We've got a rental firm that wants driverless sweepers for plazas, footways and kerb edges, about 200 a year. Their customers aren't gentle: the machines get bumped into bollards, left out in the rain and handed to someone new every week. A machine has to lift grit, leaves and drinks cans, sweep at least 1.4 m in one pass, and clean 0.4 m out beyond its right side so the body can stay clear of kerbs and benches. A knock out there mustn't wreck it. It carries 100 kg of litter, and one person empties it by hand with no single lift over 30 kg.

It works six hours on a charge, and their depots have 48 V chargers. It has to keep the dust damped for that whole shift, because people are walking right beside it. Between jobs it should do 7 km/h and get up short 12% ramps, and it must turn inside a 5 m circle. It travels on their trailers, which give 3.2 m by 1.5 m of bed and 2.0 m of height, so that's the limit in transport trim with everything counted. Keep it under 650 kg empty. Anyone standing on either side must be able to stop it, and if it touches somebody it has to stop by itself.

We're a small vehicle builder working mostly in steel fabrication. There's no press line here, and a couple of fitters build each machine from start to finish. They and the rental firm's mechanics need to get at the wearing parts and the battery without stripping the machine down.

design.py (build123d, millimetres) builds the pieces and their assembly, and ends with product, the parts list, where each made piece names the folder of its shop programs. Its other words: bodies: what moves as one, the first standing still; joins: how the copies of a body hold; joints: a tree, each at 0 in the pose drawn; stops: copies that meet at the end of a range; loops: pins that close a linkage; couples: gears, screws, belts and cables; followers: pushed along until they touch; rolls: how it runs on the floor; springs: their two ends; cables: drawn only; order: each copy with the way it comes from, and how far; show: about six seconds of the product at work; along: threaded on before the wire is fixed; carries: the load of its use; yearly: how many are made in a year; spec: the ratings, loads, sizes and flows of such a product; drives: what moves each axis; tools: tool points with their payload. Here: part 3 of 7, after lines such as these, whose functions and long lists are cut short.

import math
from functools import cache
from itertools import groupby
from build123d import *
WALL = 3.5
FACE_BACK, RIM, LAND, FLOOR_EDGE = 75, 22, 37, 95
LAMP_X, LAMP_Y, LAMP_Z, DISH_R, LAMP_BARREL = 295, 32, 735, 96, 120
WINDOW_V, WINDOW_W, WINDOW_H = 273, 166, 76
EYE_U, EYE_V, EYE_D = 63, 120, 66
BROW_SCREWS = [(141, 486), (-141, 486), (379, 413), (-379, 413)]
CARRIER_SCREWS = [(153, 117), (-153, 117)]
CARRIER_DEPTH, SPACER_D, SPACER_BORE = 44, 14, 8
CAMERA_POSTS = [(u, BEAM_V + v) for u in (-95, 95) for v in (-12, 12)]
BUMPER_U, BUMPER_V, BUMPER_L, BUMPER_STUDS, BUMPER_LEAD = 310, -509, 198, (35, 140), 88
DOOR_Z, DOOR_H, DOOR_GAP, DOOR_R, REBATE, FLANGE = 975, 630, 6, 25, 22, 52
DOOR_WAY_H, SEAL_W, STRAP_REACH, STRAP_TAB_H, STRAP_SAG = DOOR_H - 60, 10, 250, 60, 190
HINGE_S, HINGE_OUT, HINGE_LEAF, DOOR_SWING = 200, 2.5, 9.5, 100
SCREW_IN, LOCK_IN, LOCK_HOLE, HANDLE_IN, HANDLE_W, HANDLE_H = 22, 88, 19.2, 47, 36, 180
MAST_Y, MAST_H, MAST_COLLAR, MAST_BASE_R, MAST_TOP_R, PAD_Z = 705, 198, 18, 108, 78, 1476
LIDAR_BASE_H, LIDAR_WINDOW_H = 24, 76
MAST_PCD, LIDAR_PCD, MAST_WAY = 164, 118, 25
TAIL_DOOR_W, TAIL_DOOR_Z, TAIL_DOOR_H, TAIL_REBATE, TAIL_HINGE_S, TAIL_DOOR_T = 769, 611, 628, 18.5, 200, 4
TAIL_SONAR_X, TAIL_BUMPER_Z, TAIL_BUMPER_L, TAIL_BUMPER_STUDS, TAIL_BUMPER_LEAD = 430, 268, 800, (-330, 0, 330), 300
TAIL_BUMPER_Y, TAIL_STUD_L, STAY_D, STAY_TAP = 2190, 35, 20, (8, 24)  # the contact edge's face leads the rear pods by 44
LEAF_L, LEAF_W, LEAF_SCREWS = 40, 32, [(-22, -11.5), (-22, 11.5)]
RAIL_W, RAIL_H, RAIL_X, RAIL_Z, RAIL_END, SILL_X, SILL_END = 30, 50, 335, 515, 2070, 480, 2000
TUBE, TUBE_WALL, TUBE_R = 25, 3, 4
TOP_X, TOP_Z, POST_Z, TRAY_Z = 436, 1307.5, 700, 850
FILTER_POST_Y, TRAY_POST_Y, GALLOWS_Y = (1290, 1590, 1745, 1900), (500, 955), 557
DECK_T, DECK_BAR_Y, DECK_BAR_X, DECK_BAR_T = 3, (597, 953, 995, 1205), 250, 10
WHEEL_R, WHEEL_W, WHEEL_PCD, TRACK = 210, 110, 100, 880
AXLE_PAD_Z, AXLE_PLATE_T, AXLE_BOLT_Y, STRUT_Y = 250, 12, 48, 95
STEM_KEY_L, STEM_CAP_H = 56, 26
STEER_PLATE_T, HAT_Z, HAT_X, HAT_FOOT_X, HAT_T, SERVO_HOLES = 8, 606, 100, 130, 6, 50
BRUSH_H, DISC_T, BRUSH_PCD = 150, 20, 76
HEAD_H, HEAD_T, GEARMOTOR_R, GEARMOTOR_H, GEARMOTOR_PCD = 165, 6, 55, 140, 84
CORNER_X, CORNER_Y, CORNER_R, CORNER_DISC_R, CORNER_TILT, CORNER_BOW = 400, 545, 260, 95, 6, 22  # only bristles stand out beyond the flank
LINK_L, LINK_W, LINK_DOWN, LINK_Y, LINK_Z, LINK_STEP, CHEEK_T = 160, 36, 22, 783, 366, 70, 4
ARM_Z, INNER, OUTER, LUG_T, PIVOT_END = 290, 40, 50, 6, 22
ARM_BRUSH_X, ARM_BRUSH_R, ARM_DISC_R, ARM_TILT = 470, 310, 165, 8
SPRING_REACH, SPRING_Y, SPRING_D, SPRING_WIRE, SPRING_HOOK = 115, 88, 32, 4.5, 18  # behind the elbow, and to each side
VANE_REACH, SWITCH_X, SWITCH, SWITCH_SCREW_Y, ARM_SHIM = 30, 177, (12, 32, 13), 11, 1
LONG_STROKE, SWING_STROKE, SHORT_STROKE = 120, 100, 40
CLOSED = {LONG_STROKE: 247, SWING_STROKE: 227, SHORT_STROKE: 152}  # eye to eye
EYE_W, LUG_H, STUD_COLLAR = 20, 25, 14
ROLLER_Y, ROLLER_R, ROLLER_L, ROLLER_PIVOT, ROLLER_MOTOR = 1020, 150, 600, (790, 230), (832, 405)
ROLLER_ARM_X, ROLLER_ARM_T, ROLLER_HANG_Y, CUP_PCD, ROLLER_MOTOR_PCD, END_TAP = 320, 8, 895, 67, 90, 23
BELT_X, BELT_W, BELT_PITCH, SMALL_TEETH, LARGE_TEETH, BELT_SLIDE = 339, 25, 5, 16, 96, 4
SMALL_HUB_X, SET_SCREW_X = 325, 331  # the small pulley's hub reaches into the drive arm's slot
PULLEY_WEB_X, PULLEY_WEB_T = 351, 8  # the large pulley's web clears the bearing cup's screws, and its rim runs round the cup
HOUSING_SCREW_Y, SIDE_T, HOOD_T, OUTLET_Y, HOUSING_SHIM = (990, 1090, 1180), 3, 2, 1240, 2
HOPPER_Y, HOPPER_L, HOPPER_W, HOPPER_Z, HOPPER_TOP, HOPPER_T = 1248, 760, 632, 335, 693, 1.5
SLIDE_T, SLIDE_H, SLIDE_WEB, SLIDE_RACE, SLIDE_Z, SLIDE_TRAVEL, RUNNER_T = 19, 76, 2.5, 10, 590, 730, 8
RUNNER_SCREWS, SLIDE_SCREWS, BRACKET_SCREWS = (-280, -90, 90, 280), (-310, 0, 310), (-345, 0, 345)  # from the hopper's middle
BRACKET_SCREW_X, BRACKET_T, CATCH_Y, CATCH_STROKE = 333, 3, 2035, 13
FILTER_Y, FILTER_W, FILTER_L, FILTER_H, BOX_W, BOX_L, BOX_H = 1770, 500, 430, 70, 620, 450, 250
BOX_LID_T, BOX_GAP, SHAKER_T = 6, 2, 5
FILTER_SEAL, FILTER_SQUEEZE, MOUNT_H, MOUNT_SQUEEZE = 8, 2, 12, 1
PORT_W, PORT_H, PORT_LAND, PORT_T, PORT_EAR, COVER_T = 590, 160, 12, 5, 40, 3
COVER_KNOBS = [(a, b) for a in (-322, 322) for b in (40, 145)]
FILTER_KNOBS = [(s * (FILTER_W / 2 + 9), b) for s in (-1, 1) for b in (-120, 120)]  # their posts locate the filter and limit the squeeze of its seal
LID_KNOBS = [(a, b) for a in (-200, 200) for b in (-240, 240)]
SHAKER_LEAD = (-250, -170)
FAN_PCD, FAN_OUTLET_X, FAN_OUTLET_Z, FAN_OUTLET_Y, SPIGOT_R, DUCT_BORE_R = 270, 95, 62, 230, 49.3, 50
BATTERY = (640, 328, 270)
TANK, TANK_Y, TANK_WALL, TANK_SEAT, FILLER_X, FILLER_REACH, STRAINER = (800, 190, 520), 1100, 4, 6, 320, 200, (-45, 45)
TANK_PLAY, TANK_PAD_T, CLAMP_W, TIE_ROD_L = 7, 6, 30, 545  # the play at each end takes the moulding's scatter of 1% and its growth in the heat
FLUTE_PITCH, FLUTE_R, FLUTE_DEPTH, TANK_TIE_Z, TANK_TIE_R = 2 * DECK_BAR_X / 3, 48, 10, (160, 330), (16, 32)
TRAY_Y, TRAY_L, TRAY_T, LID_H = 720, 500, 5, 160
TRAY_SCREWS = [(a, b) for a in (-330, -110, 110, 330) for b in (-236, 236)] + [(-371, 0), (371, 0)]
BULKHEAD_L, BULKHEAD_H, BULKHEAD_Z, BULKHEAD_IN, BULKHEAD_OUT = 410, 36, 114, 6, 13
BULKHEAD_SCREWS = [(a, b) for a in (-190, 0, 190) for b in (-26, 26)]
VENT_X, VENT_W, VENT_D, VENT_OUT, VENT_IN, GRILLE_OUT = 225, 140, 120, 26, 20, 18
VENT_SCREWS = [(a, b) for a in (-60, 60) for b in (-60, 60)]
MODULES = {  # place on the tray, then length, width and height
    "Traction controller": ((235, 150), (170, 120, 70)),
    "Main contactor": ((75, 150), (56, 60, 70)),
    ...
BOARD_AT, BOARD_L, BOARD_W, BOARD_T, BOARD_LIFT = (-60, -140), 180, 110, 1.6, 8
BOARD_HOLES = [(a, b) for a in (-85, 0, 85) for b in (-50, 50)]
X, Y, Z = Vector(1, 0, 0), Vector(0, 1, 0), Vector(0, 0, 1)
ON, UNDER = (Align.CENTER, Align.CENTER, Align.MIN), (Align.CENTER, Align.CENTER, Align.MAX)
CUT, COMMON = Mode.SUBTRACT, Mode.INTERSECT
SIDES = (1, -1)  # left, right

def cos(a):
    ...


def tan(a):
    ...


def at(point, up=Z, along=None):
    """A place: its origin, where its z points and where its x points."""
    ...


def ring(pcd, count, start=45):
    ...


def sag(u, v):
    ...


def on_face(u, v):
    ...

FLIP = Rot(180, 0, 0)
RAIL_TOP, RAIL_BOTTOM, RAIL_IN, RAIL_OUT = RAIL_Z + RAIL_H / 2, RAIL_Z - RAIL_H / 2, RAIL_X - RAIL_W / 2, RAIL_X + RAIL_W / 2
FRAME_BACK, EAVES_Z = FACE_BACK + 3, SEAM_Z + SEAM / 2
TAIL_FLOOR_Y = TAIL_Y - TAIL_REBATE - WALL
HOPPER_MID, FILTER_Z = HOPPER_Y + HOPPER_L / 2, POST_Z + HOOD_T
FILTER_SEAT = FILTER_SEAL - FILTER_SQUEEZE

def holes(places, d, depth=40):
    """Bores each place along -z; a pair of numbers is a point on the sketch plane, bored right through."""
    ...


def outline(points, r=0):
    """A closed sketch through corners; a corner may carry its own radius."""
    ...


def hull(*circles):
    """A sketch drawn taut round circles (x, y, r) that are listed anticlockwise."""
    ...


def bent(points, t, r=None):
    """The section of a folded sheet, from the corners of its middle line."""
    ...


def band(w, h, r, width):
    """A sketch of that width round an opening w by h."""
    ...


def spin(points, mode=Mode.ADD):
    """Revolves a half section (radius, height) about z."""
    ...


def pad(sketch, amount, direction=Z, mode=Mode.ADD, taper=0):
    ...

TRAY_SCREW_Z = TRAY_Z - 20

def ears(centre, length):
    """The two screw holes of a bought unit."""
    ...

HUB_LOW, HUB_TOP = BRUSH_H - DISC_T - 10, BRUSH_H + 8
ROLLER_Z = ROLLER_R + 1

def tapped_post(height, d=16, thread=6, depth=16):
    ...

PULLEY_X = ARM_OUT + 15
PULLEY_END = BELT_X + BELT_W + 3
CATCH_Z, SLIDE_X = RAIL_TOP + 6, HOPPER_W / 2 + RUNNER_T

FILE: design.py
@cache
def make_hopper_tab():
    """Origin at the plunger that keeps the hopper shut against its gasket."""
    root = HOPPER_Y + HOPPER_L - CATCH_Y
    with BuildPart() as p:
        with BuildSketch():
            add(outline([(-75, root), (13.5, root), (13.5, 15, 8), (-20, 15, 8)]))
        extrude(amount=LUG_T)
        holes([(0, 0)], 16)  # M16 x 1.5
    return p.part


@cache
def make_slide_bracket():
    """Origin on the rail at its middle screw; the wide holes in its foot set it to the hopper's width."""
    t = BRACKET_T
    wall = SLIDE_X + SLIDE_T + t / 2 - BRACKET_SCREW_X
    with BuildPart() as p:
        with BuildSketch(Plane.XZ):
            add(bent([(-12, t / 2), (wall, t / 2), (wall, SLIDE_Z - RAIL_TOP + 20)], t))
        extrude(amount=HOPPER_L / 2 - 10, both=True)
        holes([Pos(0, y, t) for y in BRACKET_SCREWS], 7.5, t)
        holes([at((wall + t / 2, y, SLIDE_Z - RAIL_TOP), X) for y in SLIDE_SCREWS], 6.6, t)
    return p.part


@cache
def make_filter_deck():
    """Its slots are the guard under the filter."""
    with BuildPart() as p:
        with BuildSketch():
            with Locations((0, HOPPER_MID - FILTER_Y)):
                RectangleRounded(2 * RAIL_OUT + 2 * TUBE, HOPPER_L + 20, 8)
            with GridLocations(154, 36, 3, 10):
                RectangleRounded(144, 28, 6, mode=CUT)
        extrude(amount=HOOD_T)
    return p.part


@cache
def make_filter_box_half():
    x, y = BOX_W / 2 - HOOD_T / 2, BOX_L / 2 - HOOD_T / 2
    with BuildPart() as p:
        pad(bent([(x, BOX_L / 2), (x, -y), (0, -y)], HOOD_T), BOX_H)
    return p.part


def port_plate(height, window=True):
    with BuildSketch() as sketch:
        RectangleRounded(PORT_W + 2 * PORT_EAR, height, 4, align=(Align.CENTER, Align.MIN))
        if window:
            with Locations((0, PORT_LAND + PORT_H / 2)):
                RectangleRounded(PORT_W, PORT_H, 8, mode=CUT)
    return sketch.sketch


@cache
def make_filter_port():
    """The box's rear wall: shaker frame and filter come out through it and the tail door."""
    with BuildPart() as p:
        pad(port_plate(BOX_H), PORT_T)
        holes(COVER_KNOBS, 6)
    return p.part


@cache
def make_filter_cover():
    with BuildPart() as p:
        pad(port_plate(PORT_H + 2 * PORT_LAND, window=False), COVER_T)
        holes(COVER_KNOBS, 7)
    return p.part


@cache
def make_cover_gasket():
    with BuildPart() as p:
        pad(port_plate(PORT_H + 2 * PORT_LAND), 1.5 * BOX_GAP)  # the cover squeezes it by a third
        holes(COVER_KNOBS, 7)
    return p.part


def box_rim():
    with BuildSketch() as sketch:
        RectangleRounded(BOX_W + 30, BOX_L + 56, 15)
        RectangleRounded(BOX_W - 14, BOX_L - 14, 8, mode=CUT)
    return sketch.sketch


@cache
def make_filter_box_rim():
    with BuildPart() as p:
        pad(box_rim(), BOX_LID_T)
        holes(LID_KNOBS, 6)
    return p.part


@cache
def make_lid_gasket():
    with BuildPart() as p:
        pad(box_rim(), 1.5 * BOX_GAP)  # the lid squeezes it by a third
        holes(LID_KNOBS, 7)
    return p.part


@cache
def make_filter_lid():
    with BuildPart() as p:
        with BuildSketch():
            RectangleRounded(BOX_W + 30, BOX_L + 56, 15)
        extrude(amount=BOX_LID_T)
        holes([(0, 0)], 110)
        holes(LID_KNOBS, 7)
        holes(ring(FAN_PCD + 80, 4, 0), 6)
        holes([SHAKER_LEAD], 8)
    return p.part


@cache
def make_filter_post():
    return tapped_post(FILTER_SEAT + FILTER_H + SHAKER_T + MOUNT_H - MOUNT_SQUEEZE)


@cache
def make_shaker_mount():
    """The knobs press on these, so that frame and filter shake as one between them and the filter's seal."""
    return sleeve(16.5, 32, MOUNT_H)


@cache
def make_shaker_frame():
    with BuildPart() as p:
        with BuildSketch():
            RectangleRounded(FILTER_W + 80, FILTER_L, 15)
            with Locations((0, 135), (0, -135)):
                RectangleRounded(FILTER_W - 30, 100, 12, mode=CUT)
            with Locations((165, 0), (-165, 0)), GridLocations(80, 76, 2, 2):
                Circle(30, mode=CUT)
        extrude(amount=SHAKER_T)
        holes(FILTER_KNOBS, 19)
        holes(ears((0, 0), 90), 5)
    return p.part


DUCT_L = TAIL_FLOOR_Y - 5 - (FILTER_Y + FAN_OUTLET_Y - 30)


@cache
def make_exhaust_duct():
    with BuildPart() as p:
        Cylinder(53, DUCT_L, align=ON)
        Cylinder(DUCT_BORE_R, DUCT_L, align=ON, mode=CUT)
        holes([at((0, 53, 15), Y)], 5.5, 5)
    return p.part


@cache
def make_duct_guard():
    with BuildPart() as p:
        with BuildSketch():
            Circle(53)
            for y in range(-42, 43, 12):
                with Locations((0, y)):
                    SlotOverall(round(2 * math.sqrt(48**2 - y * y)) - 4, 9, mode=CUT)
        extrude(amount=2)
    return p.part


@cache
def tank_mould(inset):
    w, l, h = TANK
    draft = math.degrees(math.atan2(TANK_TIE_R[1] - TANK_TIE_R[0], l / 2))
    with BuildPart() as p:
        with Locations((0, 0, h / 2)):
            Box(w - 2 * inset, l - 2 * inset, h - 2 * inset)
        fillet(p.edges(), 30 - inset)
        with Locations(*[at((k * FLUTE_PITCH, 0, z), s * Y) for k in (-1, 0, 1) for z in TANK_TIE_Z for s in SIDES]):  # six hollow ties hold the broad faces together
            Cone(*[r + inset / cos(draft) for r in TANK_TIE_R], l / 2, align=ON, mode=CUT)
        fillet([edge for face in p.faces().filter_by(Axis.Y) for mouth in face.inner_wires() for edge in mouth.edges()], 12 - inset)
        with Locations((0, 0, h / 2)), GridLocations(FLUTE_PITCH, l + 2 * (FLUTE_R - FLUTE_DEPTH), 4, 2):  # the tie rods stand in the outer flutes
            Cylinder(FLUTE_R + inset, h, mode=CUT)
        with BuildSketch(Plane.XZ):  # the clamps' pads lie in these seats
            floor, foot = -TANK_SEAT - inset, CLAMP_W / 2 + TANK_PLAY + inset * tan(15)
            with Locations(*[(s * DECK_BAR_X, h) for s in SIDES]):
                add(outline([(-foot, floor, 4 + inset), (foot, floor, 4 + inset), (foot + 12 / tan(30), floor + 12), (-foot - 12 / tan(30), floor + 12)]))
        extrude(amount=l, both=True, mode=CUT)
    return p.part


@cache
def make_water_tank():
    with BuildPart() as p:
        add(tank_mould(0))
        add(tank_mould(TANK_WALL), mode=CUT)
        holes([Pos(FILLER_X, 0, TANK[2] + 1)], 32, 10)
        holes([at((s * (TANK[0] / 2 + 1), *STRAINER), s * X) for s in SIDES], 16, 10)
    return p.part


TANK_ROD_Y = DECK_BAR_Y[3] - TANK_Y


@cache
def make_tank_clamp():
    with BuildPart() as p:
        with BuildSketch():
            SlotCenterToCenter(2 * TANK_ROD_Y, CLAMP_W, rotation=90)
        extrude(amount=LUG_T)
        holes([(0, s * TANK_ROD_Y) for s in SIDES], 9)
    return p.part


@cache
def make_tank_pad():
    """It grips the tank under a clamp, and gives as the tank grows."""
    with BuildPart() as p:
        with BuildSketch():
            RectangleRounded(CLAMP_W, TANK[1] - 40, 5)
        extrude(amount=TANK_PAD_T)
    return p.part


@cache
def make_tank_stop():
    """It stands on an outrigger and reaches forward past the tank's end."""
    with BuildPart() as p:
        pad(outline([(-12, 0), (12, 0), (12, 40, 8), (-40, 70, 8), (-90, 70, 8), (-90, 35, 8)]), CHEEK_T)
    return p.part


# ---------------------------------------------------------------- Mast, sensor carrier and electronics box

@cache
def make_mast_foot():
    with BuildPart() as p:
        Cylinder(MAST_PCD / 2 + 12, 5, align=ON)
        holes([(0, 0)], 22)
        holes(ring(MAST_PCD, 4), 6.6)
    return p.part


@cache
def make_mast_tube():
    with BuildPart() as p:
        Cylinder(30, MAST_H - 3 - 5 - 8, align=ON)
        Cylinder(27, MAST_H, align=ON, mode=CUT)
    return p.part


@cache
def make_mast_head():
    with BuildPart() as p:
        Cylinder(MAST_TOP_R - 10, 8, align=ON)
        holes([(0, 0)], 22)
        holes(ring(LIDAR_PCD, 3, 90), 6)
    return p.part


WINDOW_SCREWS = [(s * 55, WINDOW_V) for s in SIDES]


@cache
def make_sensor_carrier():
    with BuildPart() as p:
        with BuildSketch():
            add(outline([(-170, EYE_V - 35), (170, EYE_V - 35), (170, EYE_V + 25), (80, WINDOW_V + 25), (-80, WINDOW_V + 25), (-170, EYE_V + 25)], 12))
            with Locations((0, (EYE_V + WINDOW_V) / 2)):
                SlotOverall(130, 50, mode=CUT)
        extrude(amount=3)
        holes(CARRIER_SCREWS, 6)
        holes(CAMERA_POSTS, 8)  # wide, to centre the cameras in the face
        holes(WINDOW_SCREWS, 5.5)
        holes([(0, WINDOW_V), (EYE_U, EYE_V), (-EYE_U, EYE_V)], 20.5)
    return p.part


@cache
def make_camera_post():
    return tapped_post(FRAME_BACK - CARRIER_DEPTH - 3)


def face_spacer(screw, depth, glue_line=0.08):
    """A tube from a depth to the back of the face panel, to whose dome its end is mitred; x points away from the apex."""
    seat = Pos(0, 0, depth) * on_face(math.hypot(*screw), 0) * Pos(0, 0, -WALL - glue_line)
    with BuildPart() as p:
        Cylinder(SPACER_D / 2, depth, align=ON)
        Cylinder(SPACER_BORE / 2, depth, align=ON, mode=CUT)
        split(bisect_by=Plane(Pos(-math.hypot(*screw), 0) * seat), keep=Keep.BOTTOM)
    return p.part


@cache
def make_long_spacer():
    return face_spacer(BROW_SCREWS[0], FACE_BACK - WALL)


@cache
def make_short_spacer():
    return face_spacer(BROW_SCREWS[2], FACE_BACK - WALL)


@cache
def make_carrier_spacer():
    return face_spacer(CARRIER_SCREWS[0], CARRIER_DEPTH)


TRAY_HALF = RAIL_OUT + TUBE


@cache
def make_electronics_tray():
    t = TRAY_T
    with BuildPart() as p:
        with BuildSketch(Plane.XZ):
            add(bent([(-TRAY_HALF - t / 2, -34), (-TRAY_HALF - t / 2, t / 2), (TRAY_HALF + t / 2, t / 2), (TRAY_HALF + t / 2, -34)], t, 1.5 * t))
        extrude(amount=TRAY_L / 2, both=True)
        holes([at((s * (TRAY_HALF + t), y - TRAY_Y, TRAY_SCREW_Z - TRAY_Z), s * X) for s in SIDES for y in TRAY_POST_Y], 6.6, t)
        holes([q for centre, size in MODULES.values() for q in ears(centre, size[0])], 5, 10)
        holes([(BOARD_AT[0] + a, BOARD_AT[1] + b) for a, b in BOARD_HOLES], 3, 10)
    return p.part


LID_HALF, LID_END = TRAY_L / 2 - 26, TRAY_HALF - 16


def lid_outline(window=True):
    with BuildSketch() as sketch:
        RectangleRounded(2 * LID_END + 42, 2 * LID_HALF + 42, 10)
        if window:
            RectangleRounded(2 * LID_END - 12, 2 * LID_HALF - 12, 6, mode=CUT)
    return sketch.sketch


@cache
def make_electronics_lid():
    with BuildPart() as p:
        pad(lid_outline(window=False), COVER_T)
        holes(TRAY_SCREWS, 5.5)
    return p.part


@cache
def make_box_gasket():
    with BuildPart() as p:
        pad(lid_outline(), 1.5 * BOX_GAP)  # the lid squeezes it by a third
        holes(TRAY_SCREWS, 6)
    return p.part


@cache
def make_box_flange():
    with BuildPart() as p:
        pad(lid_outline(), TRAY_T)
        holes(TRAY_SCREWS, 5)
    return p.part


@cache
def make_box_wall():
    """Walls, flange and tray are seam-welded. Two filter fans in the front wall blow 85 m3/h over the units and out at the rear one, which carries off 250 W at 9 K."""
    vents = [(s * VENT_X, LID_H / 2) for s in SIDES]
    with BuildPart() as p:
        Box(2 * LID_END - 4, LID_H, 2, align=(Align.CENTER, Align.MIN, Align.MIN))
        holes(vents, VENT_D + 1)
        holes([(x + a, z + b) for x, z in vents for a, b in VENT_SCREWS], 5.5)
    return p.part


@cache
def make_loom_rail():
    """The box's end wall; the looms plug into the bulkhead connector in its window."""
    with BuildPart() as p:
        with BuildSketch():
            Rectangle(2 * LID_HALF, LID_H, align=(Align.CENTER, Align.MIN))
            with Locations((0, BULKHEAD_Z)):
                RectangleRounded(BULKHEAD_L + 1, BULKHEAD_H + 1, 3, mode=CUT)
        extrude(amount=2)
        holes([(a, BULKHEAD_Z + b) for a, b in BULKHEAD_SCREWS], 5.5)
    return p.part


@cache
def make_controller_board():
    with BuildPart() as p:
        with BuildSketch():
            Rectangle(BOARD_L, BOARD_W)
        extrude(amount=BOARD_T)
        holes(BOARD_HOLES, 3.2)
    return p.part


# ---------------------------------------------------------------- Bought: wheels and drives

@cache
def make_tyre():
    half = WHEEL_W / 2
    with BuildPart() as p:
        spin([(112, 12 - half), (130, 4 - half), (165, -half, 60), (WHEEL_R, 4 - half, 18), (WHEEL_R, half - 4, 18), (165, half, 60), (130, half - 4), (112, half - 12)])
        for z in (-27, -9, 9, 27):  # tread grooves
            spin([(WHEEL_R - 5, z - 2), (WHEEL_R + 1, z - 2.5), (WHEEL_R + 1, z + 2.5), (WHEEL_R - 5, z + 2)], CUT)
    return p.part


@cache
def make_rim():
    half = WHEEL_W / 2
    with BuildPart() as p:
        spin([(33.25, 5), (70, 5), (88, 16), (108, 16), (108, 9 - half), (128, 1 - half), (129, 4.4 - half), (112, 12 - half), (112, half - 12), (129, half - 4.4), (128, half - 1), (108, half - 9),
              (108, 20), (87, 20), (70, 11), (33.25, 11)])
        holes(ring(WHEEL_PCD, 4), 13)
        holes([Pos(*q, 25) for q in ring(196, 6, 0)], 13, 12)
    return p.part

@cache
def make_transaxle():
    """Origin in the middle of the axle, which lies along x."""
    pad_z = AXLE_PAD_Z - WHEEL_R
    with BuildPart() as p:
        with Locations(Rot(0, 90, 0)):
            Cylinder(28, TRACK - 24)
        with BuildSketch(Plane.YZ):
            add(hull((0, 0, 88), (150, 12, 72)))  # differential and 30:1 gears
        extrude(amount=55, both=True)
        with Locations(at((55, 150, 12), X)):
            Cylinder(66, 170, align=ON)  # motor
            Cylinder(52, 225, align=ON)  # brake and encoder
        with Locations((140, 150, 84)):
            Box(70, 60, 20)  # terminal box
        with Locations(*[(s * RAIL_X, 0, pad_z) for s in SIDES]):
            Box(56, 130, 12, align=UNDER)
            Box(50, 44, 30, align=UNDER)
        holes([Pos(a * RAIL_X, b * AXLE_BOLT_Y, pad_z) for a in SIDES for b in SIDES], 13, 12)
        holes([at((s * TRACK / 2, 0, 0), s * X) for s in SIDES], 30.2, TRACK / 2 - 60)
    return p.part


@cache
def make_half_shaft():
    with BuildPart() as p:
        spin([(0, 62 - TRACK / 2), (15, 62 - TRACK / 2), (15, -11), (65, -11), (65, 5), (33, 5), (33, 26, 8), (0, 26)])
        holes(ring(WHEEL_PCD, 4), 12)
    return p.part


PLANET_CARRIER_R, PLANET_CARRIER_T, PLANET_CARRIER_Z = 34, 12, 60  # the gearbox's own bearings hold its hollow shaft here


@cache
def make_steering_servo():
    with BuildPart() as p:
        with BuildSketch():
            RectangleRounded(120, 120, 8)
        extrude(amount=10)
        Cylinder(56, 125, align=ON)  # planetary stages
        with Locations((0, 0, 125)):
            Box(62, 62, 105, align=ON)  # motor
            Cylinder(27, 135, align=ON)  # encoder
        holes([(a * SERVO_HOLES, b * SERVO_HOLES) for a in SIDES for b in SIDES], 9, 24)
        holes([FLIP], 50.4, STEM_KEY_L + 18)
        with Locations((0, 0, PLANET_CARRIER_Z)):
            Cylinder(PLANET_CARRIER_R + 0.2, PLANET_CARRIER_T + 0.4, mode=CUT)
    return p.part


@cache
def make_steering_output():
    depth = STEM_KEY_L + 12
    with BuildPart() as p:
        Cylinder(25, depth + 5.8, align=ON)
        with Locations((0, 0, PLANET_CARRIER_Z)):
            Cylinder(PLANET_CARRIER_R, PLANET_CARRIER_T)
        holes([FLIP], 25, depth)
        Box(15.8, 8, depth, align=(Align.MIN, Align.CENTER, Align.MIN), mode=CUT)
    return p.part


@cache
def make_brush_gearmotor():
    with BuildPart() as p:
        spin([(0, 30), (14.2, 30), (14.2, 0), (GEARMOTOR_R - 2, 0), (GEARMOTOR_R - 2, 30), (GEARMOTOR_R, 31), (GEARMOTOR_R, GEARMOTOR_H - 16), (GEARMOTOR_R - 1, GEARMOTOR_H - 15.5),
              (GEARMOTOR_R - 1, GEARMOTOR_H, 5), (0, GEARMOTOR_H)])
        holes([Pos(*q) * FLIP for q in ring(GEARMOTOR_PCD, 4)], 6, 14)
    return p.part


@cache
def make_brush_shaft():
    end, shoulder = HUB_LOW + 0.5 - HEAD_H - HEAD_T, HUB_TOP - HEAD_H - HEAD_T
    with BuildPart() as p:
        spin([(0, end), (9.4, end), (9.99, end + 0.6), (9.99, shoulder), (14, shoulder), (14, 29.8), (0, 29.8)])
        with Locations((8, 0, end + 4)):
            Box(4.5, 5.98, 28, align=(Align.MIN, Align.CENTER, Align.MIN))  # key, fitted by the maker
        holes([Pos(0, 0, end) * FLIP], 8, 20)
    return p.part


def disc_brush(tip_r, disc_r, tufts, bow=0):
    """A moulded disc with two flared rows of bristle tufts, which may bow outward."""
    root = BRUSH_H - DISC_T + 2
    with BuildPart() as p:
        spin([(20, BRUSH_H - DISC_T), (disc_r, BRUSH_H - DISC_T), (disc_r, BRUSH_H - 4), (disc_r - 8, BRUSH_H), (20, BRUSH_H)])
        for row, (start, tip) in enumerate(((disc_r - 6, tip_r), (disc_r - 20, tip_r - 26))):
            ends = [(start - 10, start, root, 2), (tip - 20, tip, 0, math.pi * tip / tufts * 0.62)]
            if bow:
                ends.insert(1, [(a + b) / 2 + out for a, b, out in zip(*ends, (bow, bow, 0, 0))])
            tuft = Solid.make_loft([Wire.make_polygon([(a, -w, z), (b, -w, z), (b, w, z), (a, w, z)]) for a, b, z, w in ends], ruled=True)
            with PolarLocations(0, tufts, start_angle=180 * row / tufts):
                add(tuft)
        holes([Pos(*q, BRUSH_H) for q in ring(BRUSH_PCD, 3, 60)], 9, DISC_T)
    return p.part


@cache
def make_corner_brush():
    return disc_brush(CORNER_R, CORNER_DISC_R, 54, CORNER_BOW)


@cache
def make_arm_brush():
    return disc_brush(ARM_BRUSH_R, ARM_DISC_R, 66)


@cache
def make_roller_brush():
    with BuildPart() as p:
        with BuildSketch():
            Circle(52)
            with PolarLocations(0, 12):
                Polygon((48, -4), (ROLLER_R - 0.5, -12), (ROLLER_R - 0.5, 12), (48, 4), align=None)
            Circle(35, mode=CUT)
            with Locations((33, 0), (-33, 0)):
                Rectangle(10, 11.6)  # drive lugs
        extrude(amount=ROLLER_L / 2, both=True)
        holes([at((0, 0, s * ROLLER_L / 2), s * Z) for s in SIDES], 70, 4)
    return p.part


@cache
def make_roller_motor():
    with BuildPart() as p:
        spin([(0, -210), (40, -210), (40, -185), (55, -185, 6), (55, 0), (20, 0), (20, 3), (6.2, 3), (6.2, -30), (0, -30)])
        holes([Pos(*q) for q in ring(ROLLER_MOTOR_PCD, 4)], 6, 14)
    return p.part


@cache
def make_roller_motor_shaft():
    with BuildPart() as p:
        spin([(0, -29.8), (6, -29.8), (6, PULLEY_END - ROLLER_ARM_X), (0, PULLEY_END - ROLLER_ARM_X)])
        with Locations((5, 0, SMALL_HUB_X - ROLLER_ARM_X)):
            Box(2, 12, 60, align=(Align.MIN, Align.CENTER, Align.MIN), mode=CUT)  # flat for the set screw
    return p.part


def pulley_r(teeth):
    return teeth * BELT_PITCH / 2 / math.pi - 0.57


def pulley_rim(teeth):  # the teeth of belt and pulleys are left out
    r = pulley_r(teeth)
    return [(r + 3.5, -3), (r + 3.5, -1), (r, -1), (r, BELT_W + 1), (r + 3.5, BELT_W + 1), (r + 3.5, BELT_W + 3)]


@cache
def make_small_pulley():
    hub = SMALL_HUB_X - BELT_X
    with BuildPart() as p:
        spin([(6, hub), (13, hub), (13, -3), *pulley_rim(SMALL_TEETH), (6, BELT_W + 3)])
        holes([at((13, 0, SET_SCREW_X - BELT_X), X)], 5, 9)
    return p.part


@cache
def make_large_pulley():
    hub, web = PULLEY_X - BELT_X, PULLEY_WEB_X - BELT_X
    with BuildPart() as p:
        spin([(10, hub), (16, hub), (16, web), (68, web), (68, -3), *pulley_rim(LARGE_TEETH), (68, BELT_W + 3),
              (68, web + PULLEY_WEB_T), (18, web + PULLEY_WEB_T), (18, BELT_W + 3), (10, BELT_W + 3)])
        Box(12.8, 6, 100, align=(Align.MIN, Align.CENTER, Align.CENTER), mode=CUT)
        holes(ring(88, 6), 30)
    return p.part


@cache
def make_roller_belt():
    with BuildPart() as p:
        for grow, mode in ((2, Mode.ADD), (0.02, CUT)):
            pad(hull((*ROLLER_MOTOR, pulley_r(SMALL_TEETH) + grow), (ROLLER_Y, ROLLER_Z, pulley_r(LARGE_TEETH) + grow)), BELT_W, mode=mode)
    return p.part


def actuator_body(stroke):
    """Origin at the rear eye, whose pin lies along y; the rod leaves along z, the motor lies toward -x."""
    with BuildPart() as p:
        with BuildSketch(Plane.XY.offset(14)):
            with Locations((-19, 0)):
                SlotCenterToCenter(38, 44)
        extrude(amount=30)
        Box(EYE_W, EYE_W, 15, align=ON)
        with Locations(Rot(90, 0, 0)):
            Cylinder(EYE_W / 2, EYE_W)
            Cylinder(5.05, EYE_W, mode=CUT)
        with Locations((-38, 0, 44)):
            Cylinder(19, 58, align=ON)
        with Locations((0, 0, 44)):
            Cylinder(16.5, CLOSED[stroke] - 72, align=ON)
        spin([(0, 60), (13, 60), (13, 72 + stroke), (10.15, 72 + stroke), (10.15, CLOSED[stroke]), (0, CLOSED[stroke])], CUT)
    return p.part


def actuator_rod(stroke):
    """Origin at the front eye; the screw's nut is the collar at its far end."""
    nut = 60 - CLOSED[stroke]
    with BuildPart() as p:
        spin([(0, nut), (12.85, nut), (12.85, nut + 12), (10, nut + 12), (10, 8), (8, 10), (0, 10)])
        holes([at((0, 15, 0), Y)], 10.1, 30)
    return p.part


@cache
def make_long_actuator():
    return actuator_body(LONG_STROKE)


@cache
def make_long_rod():
    return actuator_rod(LONG_STROKE)


@cache
def make_swing_actuator():
    return actuator_body(SWING_STROKE)


@cache
def make_swing_rod():
    return actuator_rod(SWING_STROKE)


@cache
def make_short_actuator():
    return actuator_body(SHORT_STROKE)


@cache
def make_short_rod():
    return actuator_rod(SHORT_STROKE)


SPRING_L = math.hypot(2 * SPRING_Y, LUG_T + ARM_SHIM)


@cache
def make_buffer_spring():
    """It lies along z from the seat of one hook to the other's; as fitted it pulls 285 N."""
    loop_r, ride = (SPRING_D - SPRING_WIRE) / 2, 0.5  # a hook rides on its lever's edges
    with BuildPart() as p:
        with Locations((0, 0, SPRING_L / 2)):  # 25 coils drawn as a sleeve
            Cylinder(SPRING_D / 2, SPRING_L - 2 * SPRING_HOOK)
        with Locations(*[at((0, 0, SPRING_L / 2 + s * (SPRING_L / 2 + ride + SPRING_WIRE / 2 - loop_r)), X) for s in SIDES]):
            Torus(loop_r, SPRING_WIRE / 2)
        with Locations((0, 0, SPRING_L / 2)):
            Cylinder(SPRING_D / 2 - SPRING_WIRE, SPRING_L - 2 * (SPRING_HOOK + 1), mode=CUT)
    return p.part


@cache
def make_fan():
    with BuildPart() as p:
        with BuildSketch():
            Circle(FAN_PCD / 2 + 15)
            with Locations((FAN_OUTLET_X, 0)):
                Rectangle(110, FAN_OUTLET_Y - 32, align=(Align.CENTER, Align.MIN))
        extrude(amount=2 * FAN_OUTLET_Z)
        with BuildSketch():
            SlotCenterToCenter(FAN_PCD + 80, 26)
            SlotCenterToCenter(FAN_PCD + 80, 26, rotation=90)
        extrude(amount=4)
        Cylinder(55, 2 * FAN_OUTLET_Z + 90, align=ON)  # motor and its driver
        with Locations(at((FAN_OUTLET_X, FAN_OUTLET_Y, FAN_OUTLET_Z), Y)):
            Cylinder(SPIGOT_R, 40, align=UNDER)
            Cylinder(45, FAN_OUTLET_Y, align=UNDER, mode=CUT)
        spin([(0, 0), (55, 0), (55, 4), (FAN_PCD / 2 + 12, 4), (FAN_PCD / 2 + 12, 2 * FAN_OUTLET_Z - 4), (7.1, 2 * FAN_OUTLET_Z - 4), (7.1, 2 * FAN_OUTLET_Z + 50), (0, 2 * FAN_OUTLET_Z + 50)], CUT)
        holes(ring(FAN_PCD + 80, 4, 0), 6.6, 10)
        holes([at((FAN_OUTLET_X + SPIGOT_R, FAN_OUTLET_Y - 15, FAN_OUTLET_Z), X)], 5, 6)
    return p.part


@cache
def make_impeller():
    with BuildPart() as p:
        spin([(0, 105), (120, 105), (120, 108), (7, 108), (7, 2 * FAN_OUTLET_Z + 49.8), (0, 2 * FAN_OUTLET_Z + 49.8)])
        with BuildSketch(Plane.XY.offset(20)):
            with PolarLocations(85, 9):
                Rectangle(70, 2, rotation=35)
        extrude(amount=86)
    return p.part


def footed(length, width):
    """The base plate of a bought unit, with an ear at each end."""
    with BuildSketch() as base:
        RectangleRounded(length + 32, min(width, 30), 5)
    pad(base.sketch, 3)
    holes(ears((0, 0), length), 5.5, 8)


@cache
def make_shaker_motor():
    with BuildPart() as p:
        footed(90, 30)
        Box(60, 40, 14, align=ON)
        with Locations(at((0, 0, 40), Y)):
            Cylinder(30, 100)
            Cylinder(4.1, 50, align=ON, mode=CUT)
    return p.part


@cache
def make_shaker_weight():
    with BuildPart() as p:
        Cylinder(4, 66, align=ON)
        with Locations((0, 9, 53)):
            Cylinder(17, 13, align=ON)
    return p.part


@cache
def make_panel_filter():
    with BuildPart() as p:
        Box(FILTER_W, FILTER_L, FILTER_H, align=ON)
        Box(FILTER_W - 30, FILTER_L - 30, FILTER_H, align=ON, mode=CUT)
        with BuildSketch(Plane.XZ):  # pleats; the shaker frame lies on their tips
            zigzag = [(k * 20 - FILTER_W / 2 + 10, 6 + (FILTER_H - 10) * (k % 2)) for k in range(25)]
            Polygon(*zigzag, *[(x, z + 4) for x, z in zigzag[::-1]], align=None)
        extrude(amount=FILTER_L / 2 - 5, both=True)
    return p.part


@cache
def make_filter_seal():
    with BuildPart() as p:
        pad(band(FILTER_W - 26, FILTER_L - 26, 2, SEAL_W), FILTER_SEAL, -Z)
    return p.part


@cache
def make_battery():
    w, l, h = BATTERY
    reach = (DECK_BAR_Y[1] - DECK_BAR_Y[0]) / 2
    with BuildPart() as p:
        Box(w, l, h, align=ON)
        fillet(p.edges().filter_by(Axis.Z), 10)
        with Locations(*[(s * DECK_BAR_X, 0, DECK_BAR_T) for s in SIDES]):
            Box(50, 2 * reach + 26, 8, align=ON)
        with Locations((w / 2, 0, h - 50)):
            Box(24, 90, 36)  # power and data socket
        with Locations(at((w / 2, -90, h - 50), X)):  # isolator, behind the left front door
            Cylinder(26, 8, align=ON)
            Box(12, 46, 26, align=ON)
        with Locations(*[at((s * DECK_BAR_X, 0, h + 13), Y) for s in SIDES]):
            Torus(14, 4)  # lifting eyes
        holes([(a * DECK_BAR_X, b * reach) for a in SIDES for b in SIDES], 9)
    return p.part


@cache
def make_water_pump():
    with BuildPart() as p:
        footed(110, 30)
        Box(80, 50, 14, align=ON)
        with Locations(at((-50, 0, 44), X)):
            Cylinder(32, 65, align=ON)
        with Locations((32, 0, 44)):
            Box(36, 72, 72)
    return p.part


@cache
def make_water_valve():
    with BuildPart() as p:
        footed(40, 30)
        Box(40, 40, 30, align=ON)
        Cylinder(15, 70, align=ON)
    return p.part


@cache
def make_nozzle():
    with BuildPart() as p:
        with BuildSketch():
            RegularPolygon(7, 6, major_radius=False)
        extrude(amount=14)
        spin([(0.15, -10), (4, -10), (5, -9), (5, 14), (6, 14), (6, 30), (2, 30), (2, -6), (0.15, -6)])
        holes([Pos(0, 0, 30)], 4, 36)
    return p.part


@cache
def make_filler():
    """Its mouth lies just inside the left rear door, with the tank between it and the electrics."""
    mouth = 80
    with BuildPart() as p:
        with BuildLine(Plane.YZ):
            FilletPolyline((0, 4), (0, 36), (FILLER_REACH, 46), (FILLER_REACH, mouth), radius=26)
        with BuildSketch(Plane.XY.offset(4)):
            Circle(18)
            Circle(14, mode=CUT)
        sweep()
        spin([(14, -4), (15.8, -4), (15.8, 0), (26, 0), (26, 4), (14, 4)])
        with Locations((0, FILLER_REACH, mouth)):
            Cylinder(24, 20, align=ON)
    return p.part


@cache
def make_level_switch():
    with BuildPart() as p:
        spin([(0, -60), (7, -60), (7.8, -12), (7.8, 0), (15, 0), (15, 8), (0, 8)])
    return p.part


@cache
def make_tank_strainer():
    with BuildPart() as p:
        spin([(0, -50), (7, -50), (7.8, -12), (7.8, 0), (15, 0), (15, 8), (6, 8), (6, 22), (4, 22), (4, -46), (0, -46)])
    return p.part


# ---------------------------------------------------------------- Bought: lamps, sensors, electrics and fittings

@cache
def make_headlamp():
    with BuildPart() as p:
        spin([(0, -70), (40, -70), (LAMP_BARREL / 2, -40), (LAMP_BARREL / 2, 0), (80, 0), (80, 14, 3), (73, 14), (73, 6), (0, 6)])
    return p.part


@cache
def make_headlamp_halo():
    with BuildPart() as p:
        spin([(62, 6), (73, 6), (73, 15, 3), (62, 15, 3)])
    return p.part


@cache
def make_headlamp_optic():
    with BuildPart() as p:
        spin([(0, 6), (61.5, 6), (61.5, 14), (48, 8), (0, 8)])
        for (x, y), r in (((0, 24), 25), ((0, -28), 21), ((40, 0), 11), ((-40, 0), 11)):  # projector lenses
            with Locations((x, y, 8)):
                Cone(r, r * 0.6, 8, align=ON)
    return p.part


@cache
def make_lamp_ring():
    with BuildPart() as p:
        spin([(LAMP_BARREL / 2, 0), (75, 0), (75, 4), (68, 4), (68, 12), (LAMP_BARREL / 2, 12)])
    return p.part


STEM = [(0, -18), (9.2, -18), (10, -17.2), (10, 0)]  # M20 x 1.5, with the plug in its end


@cache
def make_face_camera():
    rise = CARRIER_DEPTH - sag(EYE_U, EYE_V)
    with BuildPart() as p:
        spin([*STEM, (EYE_D / 2, 0), (EYE_D / 2, rise + 24, 22), (0, rise + 24)])
        holes([Pos(0, 0, rise + 24)], 16, 2)
    return p.part


@cache
def make_depth_camera():
    rise = CARRIER_DEPTH - sag(0, WINDOW_V) + 5
    with BuildPart() as p:
        with BuildSketch():
            SlotOverall(WINDOW_W, WINDOW_H)
        extrude(amount=rise)
        with BuildSketch(Plane.XY.offset(rise)):
            SlotOverall(WINDOW_W - 12, WINDOW_H - 12)
        extrude(amount=-3, mode=CUT)
        holes([Pos(x, 0, rise - 3) for x in (-42, 42)], 26, 1)
        holes([Pos(u, 0) * FLIP for u, v in WINDOW_SCREWS], 5, 12)
    return p.part


@cache
def make_sonar():
    with BuildPart() as p:
        spin([(0, -24), (8, -24), (10.9, -14), (10.9, 0), (16, 0), (15, 2.5), (0, 3)])
    return p.part


@cache
def make_beacon():
    with BuildPart() as p:
        spin([*STEM, (37, 0), (37, 60, 32), (0, 60)])
        for z in (8, 16, 24):
            spin([(36, z), (38, z - 2), (38, z + 2)], CUT)
    return p.part


@cache
def make_dome_camera():
    with BuildPart() as p:
        spin([*STEM, (42, 0), (42, 3), (38, 3), (24, 26, 20), (0, 26)])
    return p.part


@cache
def make_lidar_base():
    with BuildPart() as p:
        spin([(0, 0), (LIDAR_PCD / 2 + 8, 0), (LIDAR_PCD / 2 + 8, 4), (52, 4), (52, LIDAR_BASE_H), (0, LIDAR_BASE_H)])
        holes(ring(LIDAR_PCD, 3, 90), 6.6, 10)
    return p.part


@cache
def make_lidar_window():
    with BuildPart() as p:
        Cylinder(51, LIDAR_WINDOW_H, align=ON)
    return p.part


@cache
def make_lidar_cap():
    with BuildPart() as p:
        spin([(0, 0), (52, 0), (52, 14, 5), (0, 14)])
    return p.part


@cache
def make_antenna():
    with BuildPart() as p:
        spin([*STEM, (45, 0), (70, 18), (76, 18), (76, 27), (66, 30), (58, 44, 25), (0, 46)])
    return p.part


@cache
def make_tail_lamp():
    with BuildPart() as p:
        spin([*STEM, (55, 0), (55, 20, 10), (0, 20)])
    return p.part


@cache
def make_charge_socket():
    with BuildPart() as p:
        spin([*STEM, (32, 0), (32, 6), (26, 6), (26, 24, 3), (0, 24)])
    return p.part


EMERGENCY_STOP_D = 22  # threaded body in the hole
EMERGENCY_STOP_COLLAR = 29.5  # collar diameter
EMERGENCY_STOP_COLLAR_H = 11  # collar height
EMERGENCY_STOP_HEAD = 40  # mushroom head diameter
EMERGENCY_STOP_HEAD_H = 19  # head height
EMERGENCY_STOP_RISE = 39  # head's top above the panel, without a key
EMERGENCY_STOP_TRAVEL = 5  # travel to the latch
EMERGENCY_STOP_KEY_D = 0  # lock barrel in the head, 0 for twist release
EMERGENCY_STOP_PANEL = 2  # panel thickness that it is drawn for
EMERGENCY_STOP_MAX_PANEL = 5  # thickest panel
EMERGENCY_STOP_NUT = 29  # fixing ring diameter
EMERGENCY_STOP_NUT_H = 6  # fixing ring height
EMERGENCY_STOP_DEEP = 47  # depth behind the panel's front, without solder tabs
EMERGENCY_STOP_BLOCK_W = 10  # width of one contact block
EMERGENCY_STOP_BLOCK_L = 38  # length of the contact blocks
EMERGENCY_STOP_BLOCKS = 2  # contact blocks side by side
EMERGENCY_STOP_SCREW = 5.5  # head of a terminal screw, turned from behind (0: solder tabs)
EMERGENCY_STOP_TERM_W = 0  # solder tab's width (0: screw terminals)
EMERGENCY_STOP_TERM_T = 0  # solder tab's thickness
EMERGENCY_STOP_TERM_L = 0  # solder tab's length


def make_emergency_stop_body():
    with BuildPart() as body:
        Cylinder(EMERGENCY_STOP_COLLAR / 2, EMERGENCY_STOP_COLLAR_H, align=(Align.CENTER, Align.CENTER, Align.MIN))
        fillet(body.edges().group_by(Axis.Z)[-1], 1.2)
        Cylinder(EMERGENCY_STOP_D / 2, EMERGENCY_STOP_MAX_PANEL + EMERGENCY_STOP_NUT_H + 2, rotation=(180, 0, 0), align=(Align.CENTER, Align.CENTER, Align.MIN))
        with Locations((0, 0, EMERGENCY_STOP_COLLAR_H)):
            Cylinder(0.41 * EMERGENCY_STOP_D + 0.15, 2 * EMERGENCY_STOP_TRAVEL + 2, mode=Mode.SUBTRACT)  # the head's stem slides here
    return body.part


def make_emergency_stop_head():
    with BuildPart() as head:
        with Locations((0, 0, EMERGENCY_STOP_RISE - EMERGENCY_STOP_HEAD_H / 2)):
            Cylinder(EMERGENCY_STOP_HEAD / 2, EMERGENCY_STOP_HEAD_H)
        fillet(head.edges().group_by(Axis.Z)[-1], 0.5 * EMERGENCY_STOP_HEAD_H)
        fillet(head.edges().group_by(Axis.Z)[0], 1.5)
        with Locations((0, 0, EMERGENCY_STOP_COLLAR_H - 0.8)):
            Cylinder(0.41 * EMERGENCY_STOP_D, EMERGENCY_STOP_RISE - EMERGENCY_STOP_COLLAR_H - 2, align=(Align.CENTER, Align.CENTER, Align.MIN))
        if EMERGENCY_STOP_KEY_D:
            with Locations((0, 0, EMERGENCY_STOP_RISE - 1)):
                Cylinder(EMERGENCY_STOP_KEY_D / 2, 5, align=(Align.CENTER, Align.CENTER, Align.MIN))
            with Locations((0, 0, EMERGENCY_STOP_RISE + 4)):
                Box(2, 0.55 * EMERGENCY_STOP_KEY_D, 6, mode=Mode.SUBTRACT)  # keyway
        else:
            with BuildSketch(Plane.XY.offset(EMERGENCY_STOP_RISE)):  # arrows that show the way to turn
                for a in (0, 120, 240):
                    SlotArc(CenterArc((0, 0), 0.19 * EMERGENCY_STOP_HEAD, a, 60), 0.035 * EMERGENCY_STOP_HEAD)
                    with Locations(Location((0.19 * EMERGENCY_STOP_HEAD * math.cos(math.radians(a)), 0.19 * EMERGENCY_STOP_HEAD * math.sin(math.radians(a)), 0), (0, 0, a + 30))):
                        RegularPolygon(0.07 * EMERGENCY_STOP_HEAD, 3)
            extrude(amount=-0.7, mode=Mode.SUBTRACT)
    return head.part


def make_emergency_stop_nut():
    with BuildPart() as nut:
        with Locations((0, 0, -EMERGENCY_STOP_PANEL - EMERGENCY_STOP_NUT_H / 2)):
            Cylinder(EMERGENCY_STOP_NUT / 2, EMERGENCY_STOP_NUT_H)
            with PolarLocations(EMERGENCY_STOP_NUT / 2, 12):
                Cylinder(0.05 * EMERGENCY_STOP_NUT, EMERGENCY_STOP_NUT_H, mode=Mode.SUBTRACT)
            Cylinder(EMERGENCY_STOP_D / 2, EMERGENCY_STOP_NUT_H, mode=Mode.SUBTRACT)
    return nut.part


def make_emergency_stop_contacts():
    top = -EMERGENCY_STOP_MAX_PANEL - EMERGENCY_STOP_NUT_H - 2
    with BuildPart() as contacts:
        with Locations((0, 0, top - 3)):
            Box(EMERGENCY_STOP_COLLAR, EMERGENCY_STOP_COLLAR, 6)  # coupling on the body's end
        fillet(contacts.edges().filter_by(Axis.Z), 2)
        with Locations((0, 0, (top - 6 - EMERGENCY_STOP_DEEP) / 2)):
            with GridLocations(EMERGENCY_STOP_BLOCK_W, 0, EMERGENCY_STOP_BLOCKS, 1):
                Box(EMERGENCY_STOP_BLOCK_W - 0.3, EMERGENCY_STOP_BLOCK_L, EMERGENCY_STOP_DEEP + top - 6)
        if EMERGENCY_STOP_SCREW:
            with GridLocations(EMERGENCY_STOP_BLOCK_W, EMERGENCY_STOP_BLOCK_L, EMERGENCY_STOP_BLOCKS, 2):
                with Locations((0, 0, 8 - EMERGENCY_STOP_DEEP)):
                    Box(4.5, 12, 4.5, mode=Mode.SUBTRACT)  # the wire goes in at the block's end
            with GridLocations(EMERGENCY_STOP_BLOCK_W, EMERGENCY_STOP_BLOCK_L - 10, EMERGENCY_STOP_BLOCKS, 2):
                with Locations((0, 0, -EMERGENCY_STOP_DEEP)):
                    Cylinder(EMERGENCY_STOP_SCREW / 2 + 0.5, 6, mode=Mode.SUBTRACT)
                with Locations((0, 0, 2.2 - EMERGENCY_STOP_DEEP)):
                    Cylinder(EMERGENCY_STOP_SCREW / 2, 2.4)  # terminal screw, sunk
                with Locations((0, 0, 1 - EMERGENCY_STOP_DEEP)):
                    Box(EMERGENCY_STOP_SCREW, 1, 1.6, mode=Mode.SUBTRACT)
        else:
            with Locations((0, 0, -EMERGENCY_STOP_DEEP - EMERGENCY_STOP_TERM_L / 2)):
                with GridLocations(EMERGENCY_STOP_BLOCK_W, EMERGENCY_STOP_BLOCK_L - 1.6 * EMERGENCY_STOP_TERM_W, EMERGENCY_STOP_BLOCKS, 2):
                    Box(EMERGENCY_STOP_TERM_W, EMERGENCY_STOP_TERM_T, EMERGENCY_STOP_TERM_L)
    return contacts.part


@cache
def make_loudspeaker():
    with BuildPart() as p:
        spin([(0, 8), (26, 0), (33, 0), (33, 6), (18, 18), (18, 30), (0, 30)])
    return p.part


@cache
def make_bumper():
    """Origin at its inner end on the cheek; its outer end is rounded into the corner."""
    with BuildPart() as p:
        with BuildSketch(Plane.XZ):
            add(outline([(0, 0), (BUMPER_L, 0), (BUMPER_L, 56, 44), (0, 56, 14)]))
        extrude(amount=17, both=True)
        fillet([e for e in p.edges() if abs(e.center().Y) > 16 and e.center().Z > 1], 13)
        with Locations(*[(u, 0) for u in BUMPER_STUDS]):
            Cylinder(3, 14, align=UNDER)
    return p.part


@cache
def make_tail_bumper():
    with BuildPart() as p:
        with BuildSketch(Plane.YZ):
            add(outline([(-12, 0), (12, 0), (12, 50, 11), (-12, 50, 11)]))
        extrude(amount=TAIL_BUMPER_L / 2, both=True)
        with Locations(*[(x, 0) for x in TAIL_BUMPER_STUDS]):
            Cylinder(3, TAIL_STUD_L, align=UNDER)
    return p.part


@cache
def make_reset_button():
    with BuildPart() as p:
        spin([*STEM, (15, 0), (15, 9, 2), (11, 9), (11, 7), (0, 7)])
    return p.part


@cache
def make_arm_switch():
    with BuildPart() as p:
        Box(*SWITCH, align=ON)
        with Locations(*[(0, s * SWITCH_SCREW_Y, SWITCH[2]) for s in SIDES]):
            CounterBoreHole(1.7, 3.2, SWITCH[2] - 2)
    return p.part


@cache
def make_bulkhead_connector():
    with BuildPart() as p:
        with BuildSketch():
            RectangleRounded(BULKHEAD_L + 24, BULKHEAD_H + 30, 6)
        extrude(amount=8)
        with BuildSketch(Plane.XY.offset(-BULKHEAD_IN)):  # its keyed plugs are drawn as one block
            RectangleRounded(BULKHEAD_L, BULKHEAD_H, 3)
        extrude(amount=BULKHEAD_IN + BULKHEAD_OUT)
        holes([Pos(*q) * FLIP for q in BULKHEAD_SCREWS], 5, 7)
    return p.part


def vent_housing(depth):
    """A slotted hood over a filter mat; the mat is left out"""
    with BuildSketch() as hood:
        RectangleRounded(VENT_W, VENT_W, 6)
    pad(hood.sketch, depth)
    Cylinder(VENT_D / 2 - 3, depth - 3, align=ON, mode=CUT)
    with Locations((0, 0, depth)), GridLocations(56, 11, 2, 10):
        Box(52, 7, 6, align=UNDER, mode=CUT)
    holes([Pos(*q) * FLIP for q in VENT_SCREWS], 5, 8)


@cache
def make_filter_fan():
    with BuildPart() as p:
        vent_housing(VENT_OUT)
        Cylinder(VENT_D / 2, VENT_IN, align=UNDER)
        Cylinder(VENT_D / 2 - 3, VENT_IN, align=UNDER, mode=CUT)
        with BuildSketch(Plane.XY.offset(-VENT_IN)):  # finger guard
            with GridLocations(10, 1, 11, 1):
                Rectangle(2, VENT_D)
            Circle(VENT_D / 2 - 1, mode=COMMON)
        extrude(amount=2)
        with Locations((0, 0, -VENT_IN)):
            Cylinder(22, 25, align=ON)  # motor; the blades are left out
    return p.part


@cache
def make_outlet_grille():
    with BuildPart() as p:
        vent_housing(GRILLE_OUT)
    return p.part


def module(name, fins):
    """A bought electronic unit, with cooling fins on top or a row of plugs in one side."""
    length, width, height = MODULES[name][1]
    with BuildPart() as p:
        Box(length, width, height, align=ON)
        fillet(p.edges().filter_by(Axis.Z), 4)
        footed(length, width)
        with Locations((0, 0, height)):
            if fins:
                with GridLocations(10, 1, length // 20 * 2 - 2, 1):  # along the cooling air
                    Box(4, width, 10, align=UNDER, mode=CUT)
            else:
                with Locations((0, -width / 2 + 5, -8)), GridLocations(length / 5, 1, 4, 1):
                    Box(length / 8, 10, 8, mode=CUT)
    return p.part


HINGE_SCREW = -SCREW_IN - DOOR_GAP / 2


@cache
def make_hinge_foot():
    """Origin on the axis, which lies along y; the door lies toward -x, z points outward."""
    floor, skin = -REBATE - HINGE_OUT, TAIL_DOOR_T - HINGE_LEAF
    with BuildPart() as p:
        with BuildSketch(Plane.XZ):
            add(outline([(0, 0), (2.2, 0), (2.2, -4), (-5.2, floor + 4.5), (-10.5, floor + 0.9), (-15, floor + 0.9), (-15, floor), (-36, floor), (-36, floor + 2),
                         (-15, floor + 2), (-7.5, floor + 6), (-3.2, -11), (-0.5, -4)]))
        extrude(amount=16, both=True)
        Box(20, 16.8, 13.5, align=UNDER, mode=CUT)
        with Locations(Rot(0, DOOR_SWING, 0) * Pos(-7, 0, -1)):  # the open door lies on this horn
            Box(14, 32, 4)
            with Locations((-4, 0, skin + 1)):
                Cylinder(2.5, 3, align=ON)
        with Locations(Rot(90, 0, 0)):
            Cylinder(5, 32)
            Cylinder(5.3, 16.4, mode=CUT)
            Cylinder(2, 32)
        holes([Pos(HINGE_SCREW, 0, floor + 3)], 6.6, 5)
    return p.part


@cache
def make_hinge_leaf():
    bosses = [Pos(*q, -HINGE_LEAF) for q in LEAF_SCREWS]
    with BuildPart() as p:
        with BuildSketch(Plane.XZ):
            add(outline([(-2.7, 0), (-0.7, 0), (-0.7, -HINGE_LEAF + 1), (-2, -HINGE_LEAF - 2), (-LEAF_L, -HINGE_LEAF - 2), (-LEAF_L, -HINGE_LEAF), (-2.7, -HINGE_LEAF)]))
        extrude(amount=8, both=True)
        with Locations((-LEAF_L / 2 - 2, 0, -HINGE_LEAF)):
            Box(LEAF_L - 4, LEAF_W, 2, align=UNDER)
        with Locations(*bosses):
            Cylinder(4.4, 8, align=UNDER)
        holes(bosses, 5, 8)
        with Locations(Rot(90, 0, 0)):
            Cylinder(5, 16)
            Cylinder(2.05, 16, mode=CUT)
        holes([(HINGE_SCREW, 0)], 12)  # lets the foot's screw and its driver through
    return p.part


LOCK_DEPTH = REBATE + WALL + 0.2


@cache
def make_lock_barrel():
    with BuildPart() as p:
        spin([(5.1, 1 - LOCK_DEPTH), (9.5, 1 - LOCK_DEPTH), (9.5, 0), (12, 0), (11, 2.5), (5.1, 2.5)])
    return p.part


@cache
def make_lock_nut():
    with BuildPart() as p:
        with BuildSketch():
            RegularPolygon(11, 6, major_radius=False)
            Circle(9.5, mode=CUT)
        extrude(amount=4)
    return p.part


@cache
def make_lock_cam():
    with BuildPart() as p:
        with BuildSketch(Plane.XY.offset(-LOCK_DEPTH)):
            add(hull((0, 0, 10), (-40, 0, 8)))
        extrude(amount=-3)
        chamfer(p.edges().group_by(Axis.Z)[-1], 2)  # the lead-in draws the door onto its seal
        spin([(0, -LOCK_DEPTH), (5, -LOCK_DEPTH), (5, 2.5), (0, 2.5)])
        Box(1.5, 7, 6, mode=CUT)  # key slot
    return p.part


@cache
def make_door_pull():
    with BuildPart() as p:
        with BuildSketch():
            RectangleRounded(HANDLE_W, HANDLE_H, 12)
        extrude(amount=2)
        with BuildSketch():
            RectangleRounded(HANDLE_W - 6.4, HANDLE_H - 6.4, 9.8)
        extrude(amount=-15)
        with BuildSketch(Plane.XY.offset(2)):
            RectangleRounded(HANDLE_W - 10, HANDLE_H - 10, 8)
        extrude(amount=-15, mode=CUT)
    return p.part


@cache
def make_plunger_body():
    with BuildPart() as p:
        spin([(4.05, -5.5), (7.3, -5.5), (8, -4.8), (8, 0), (11, 0), (11, 30), (4.05, 30), (4.05, 8 + CATCH_STROKE), (6.1, 8 + CATCH_STROKE), (6.1, 4), (4.05, 4)])
    return p.part


@cache
def make_plunger_pin():
    with BuildPart() as p:
        spin([(0, -18), (3, -18), (3.98, -17), (3.98, 4), (6, 4), (6, 8), (3.98, 8), (3.98, 31), (7, 31), (7, 38), (12, 42), (12, 50, 3), (0, 50)])
    return p.part


@cache
def make_slide_channel():
    """Origin in the middle of the slide's face toward the hopper; its middle member and balls are drawn as one with it"""
    inward, bosses = (Align.MAX, Align.CENTER, Align.CENTER), [at((SLIDE_T, y, 0), X) for y in SLIDE_SCREWS]
    with BuildPart() as p:
        with Locations((SLIDE_T, 0, 0)):
            Box(SLIDE_T - 4, HOPPER_L, SLIDE_H, align=inward)
        with Locations((SLIDE_T - SLIDE_WEB, 0, 0)):
            Box(SLIDE_T, SLIDE_TRAVEL + 20, SLIDE_H - 2 * SLIDE_RACE, align=inward, mode=CUT)
            with Locations((0, HOPPER_L / 2, 0)):
                Box(SLIDE_T, 20, 46.2, align=inward, mode=CUT)
        with Locations(*bosses):
            Cylinder(6, 8, align=UNDER)
        holes(bosses, 6, 8)
        holes([at((SLIDE_T, y, 0), X) for y in RUNNER_SCREWS], 12, 4)  # a driver reaches the rail's screws
    return p.part
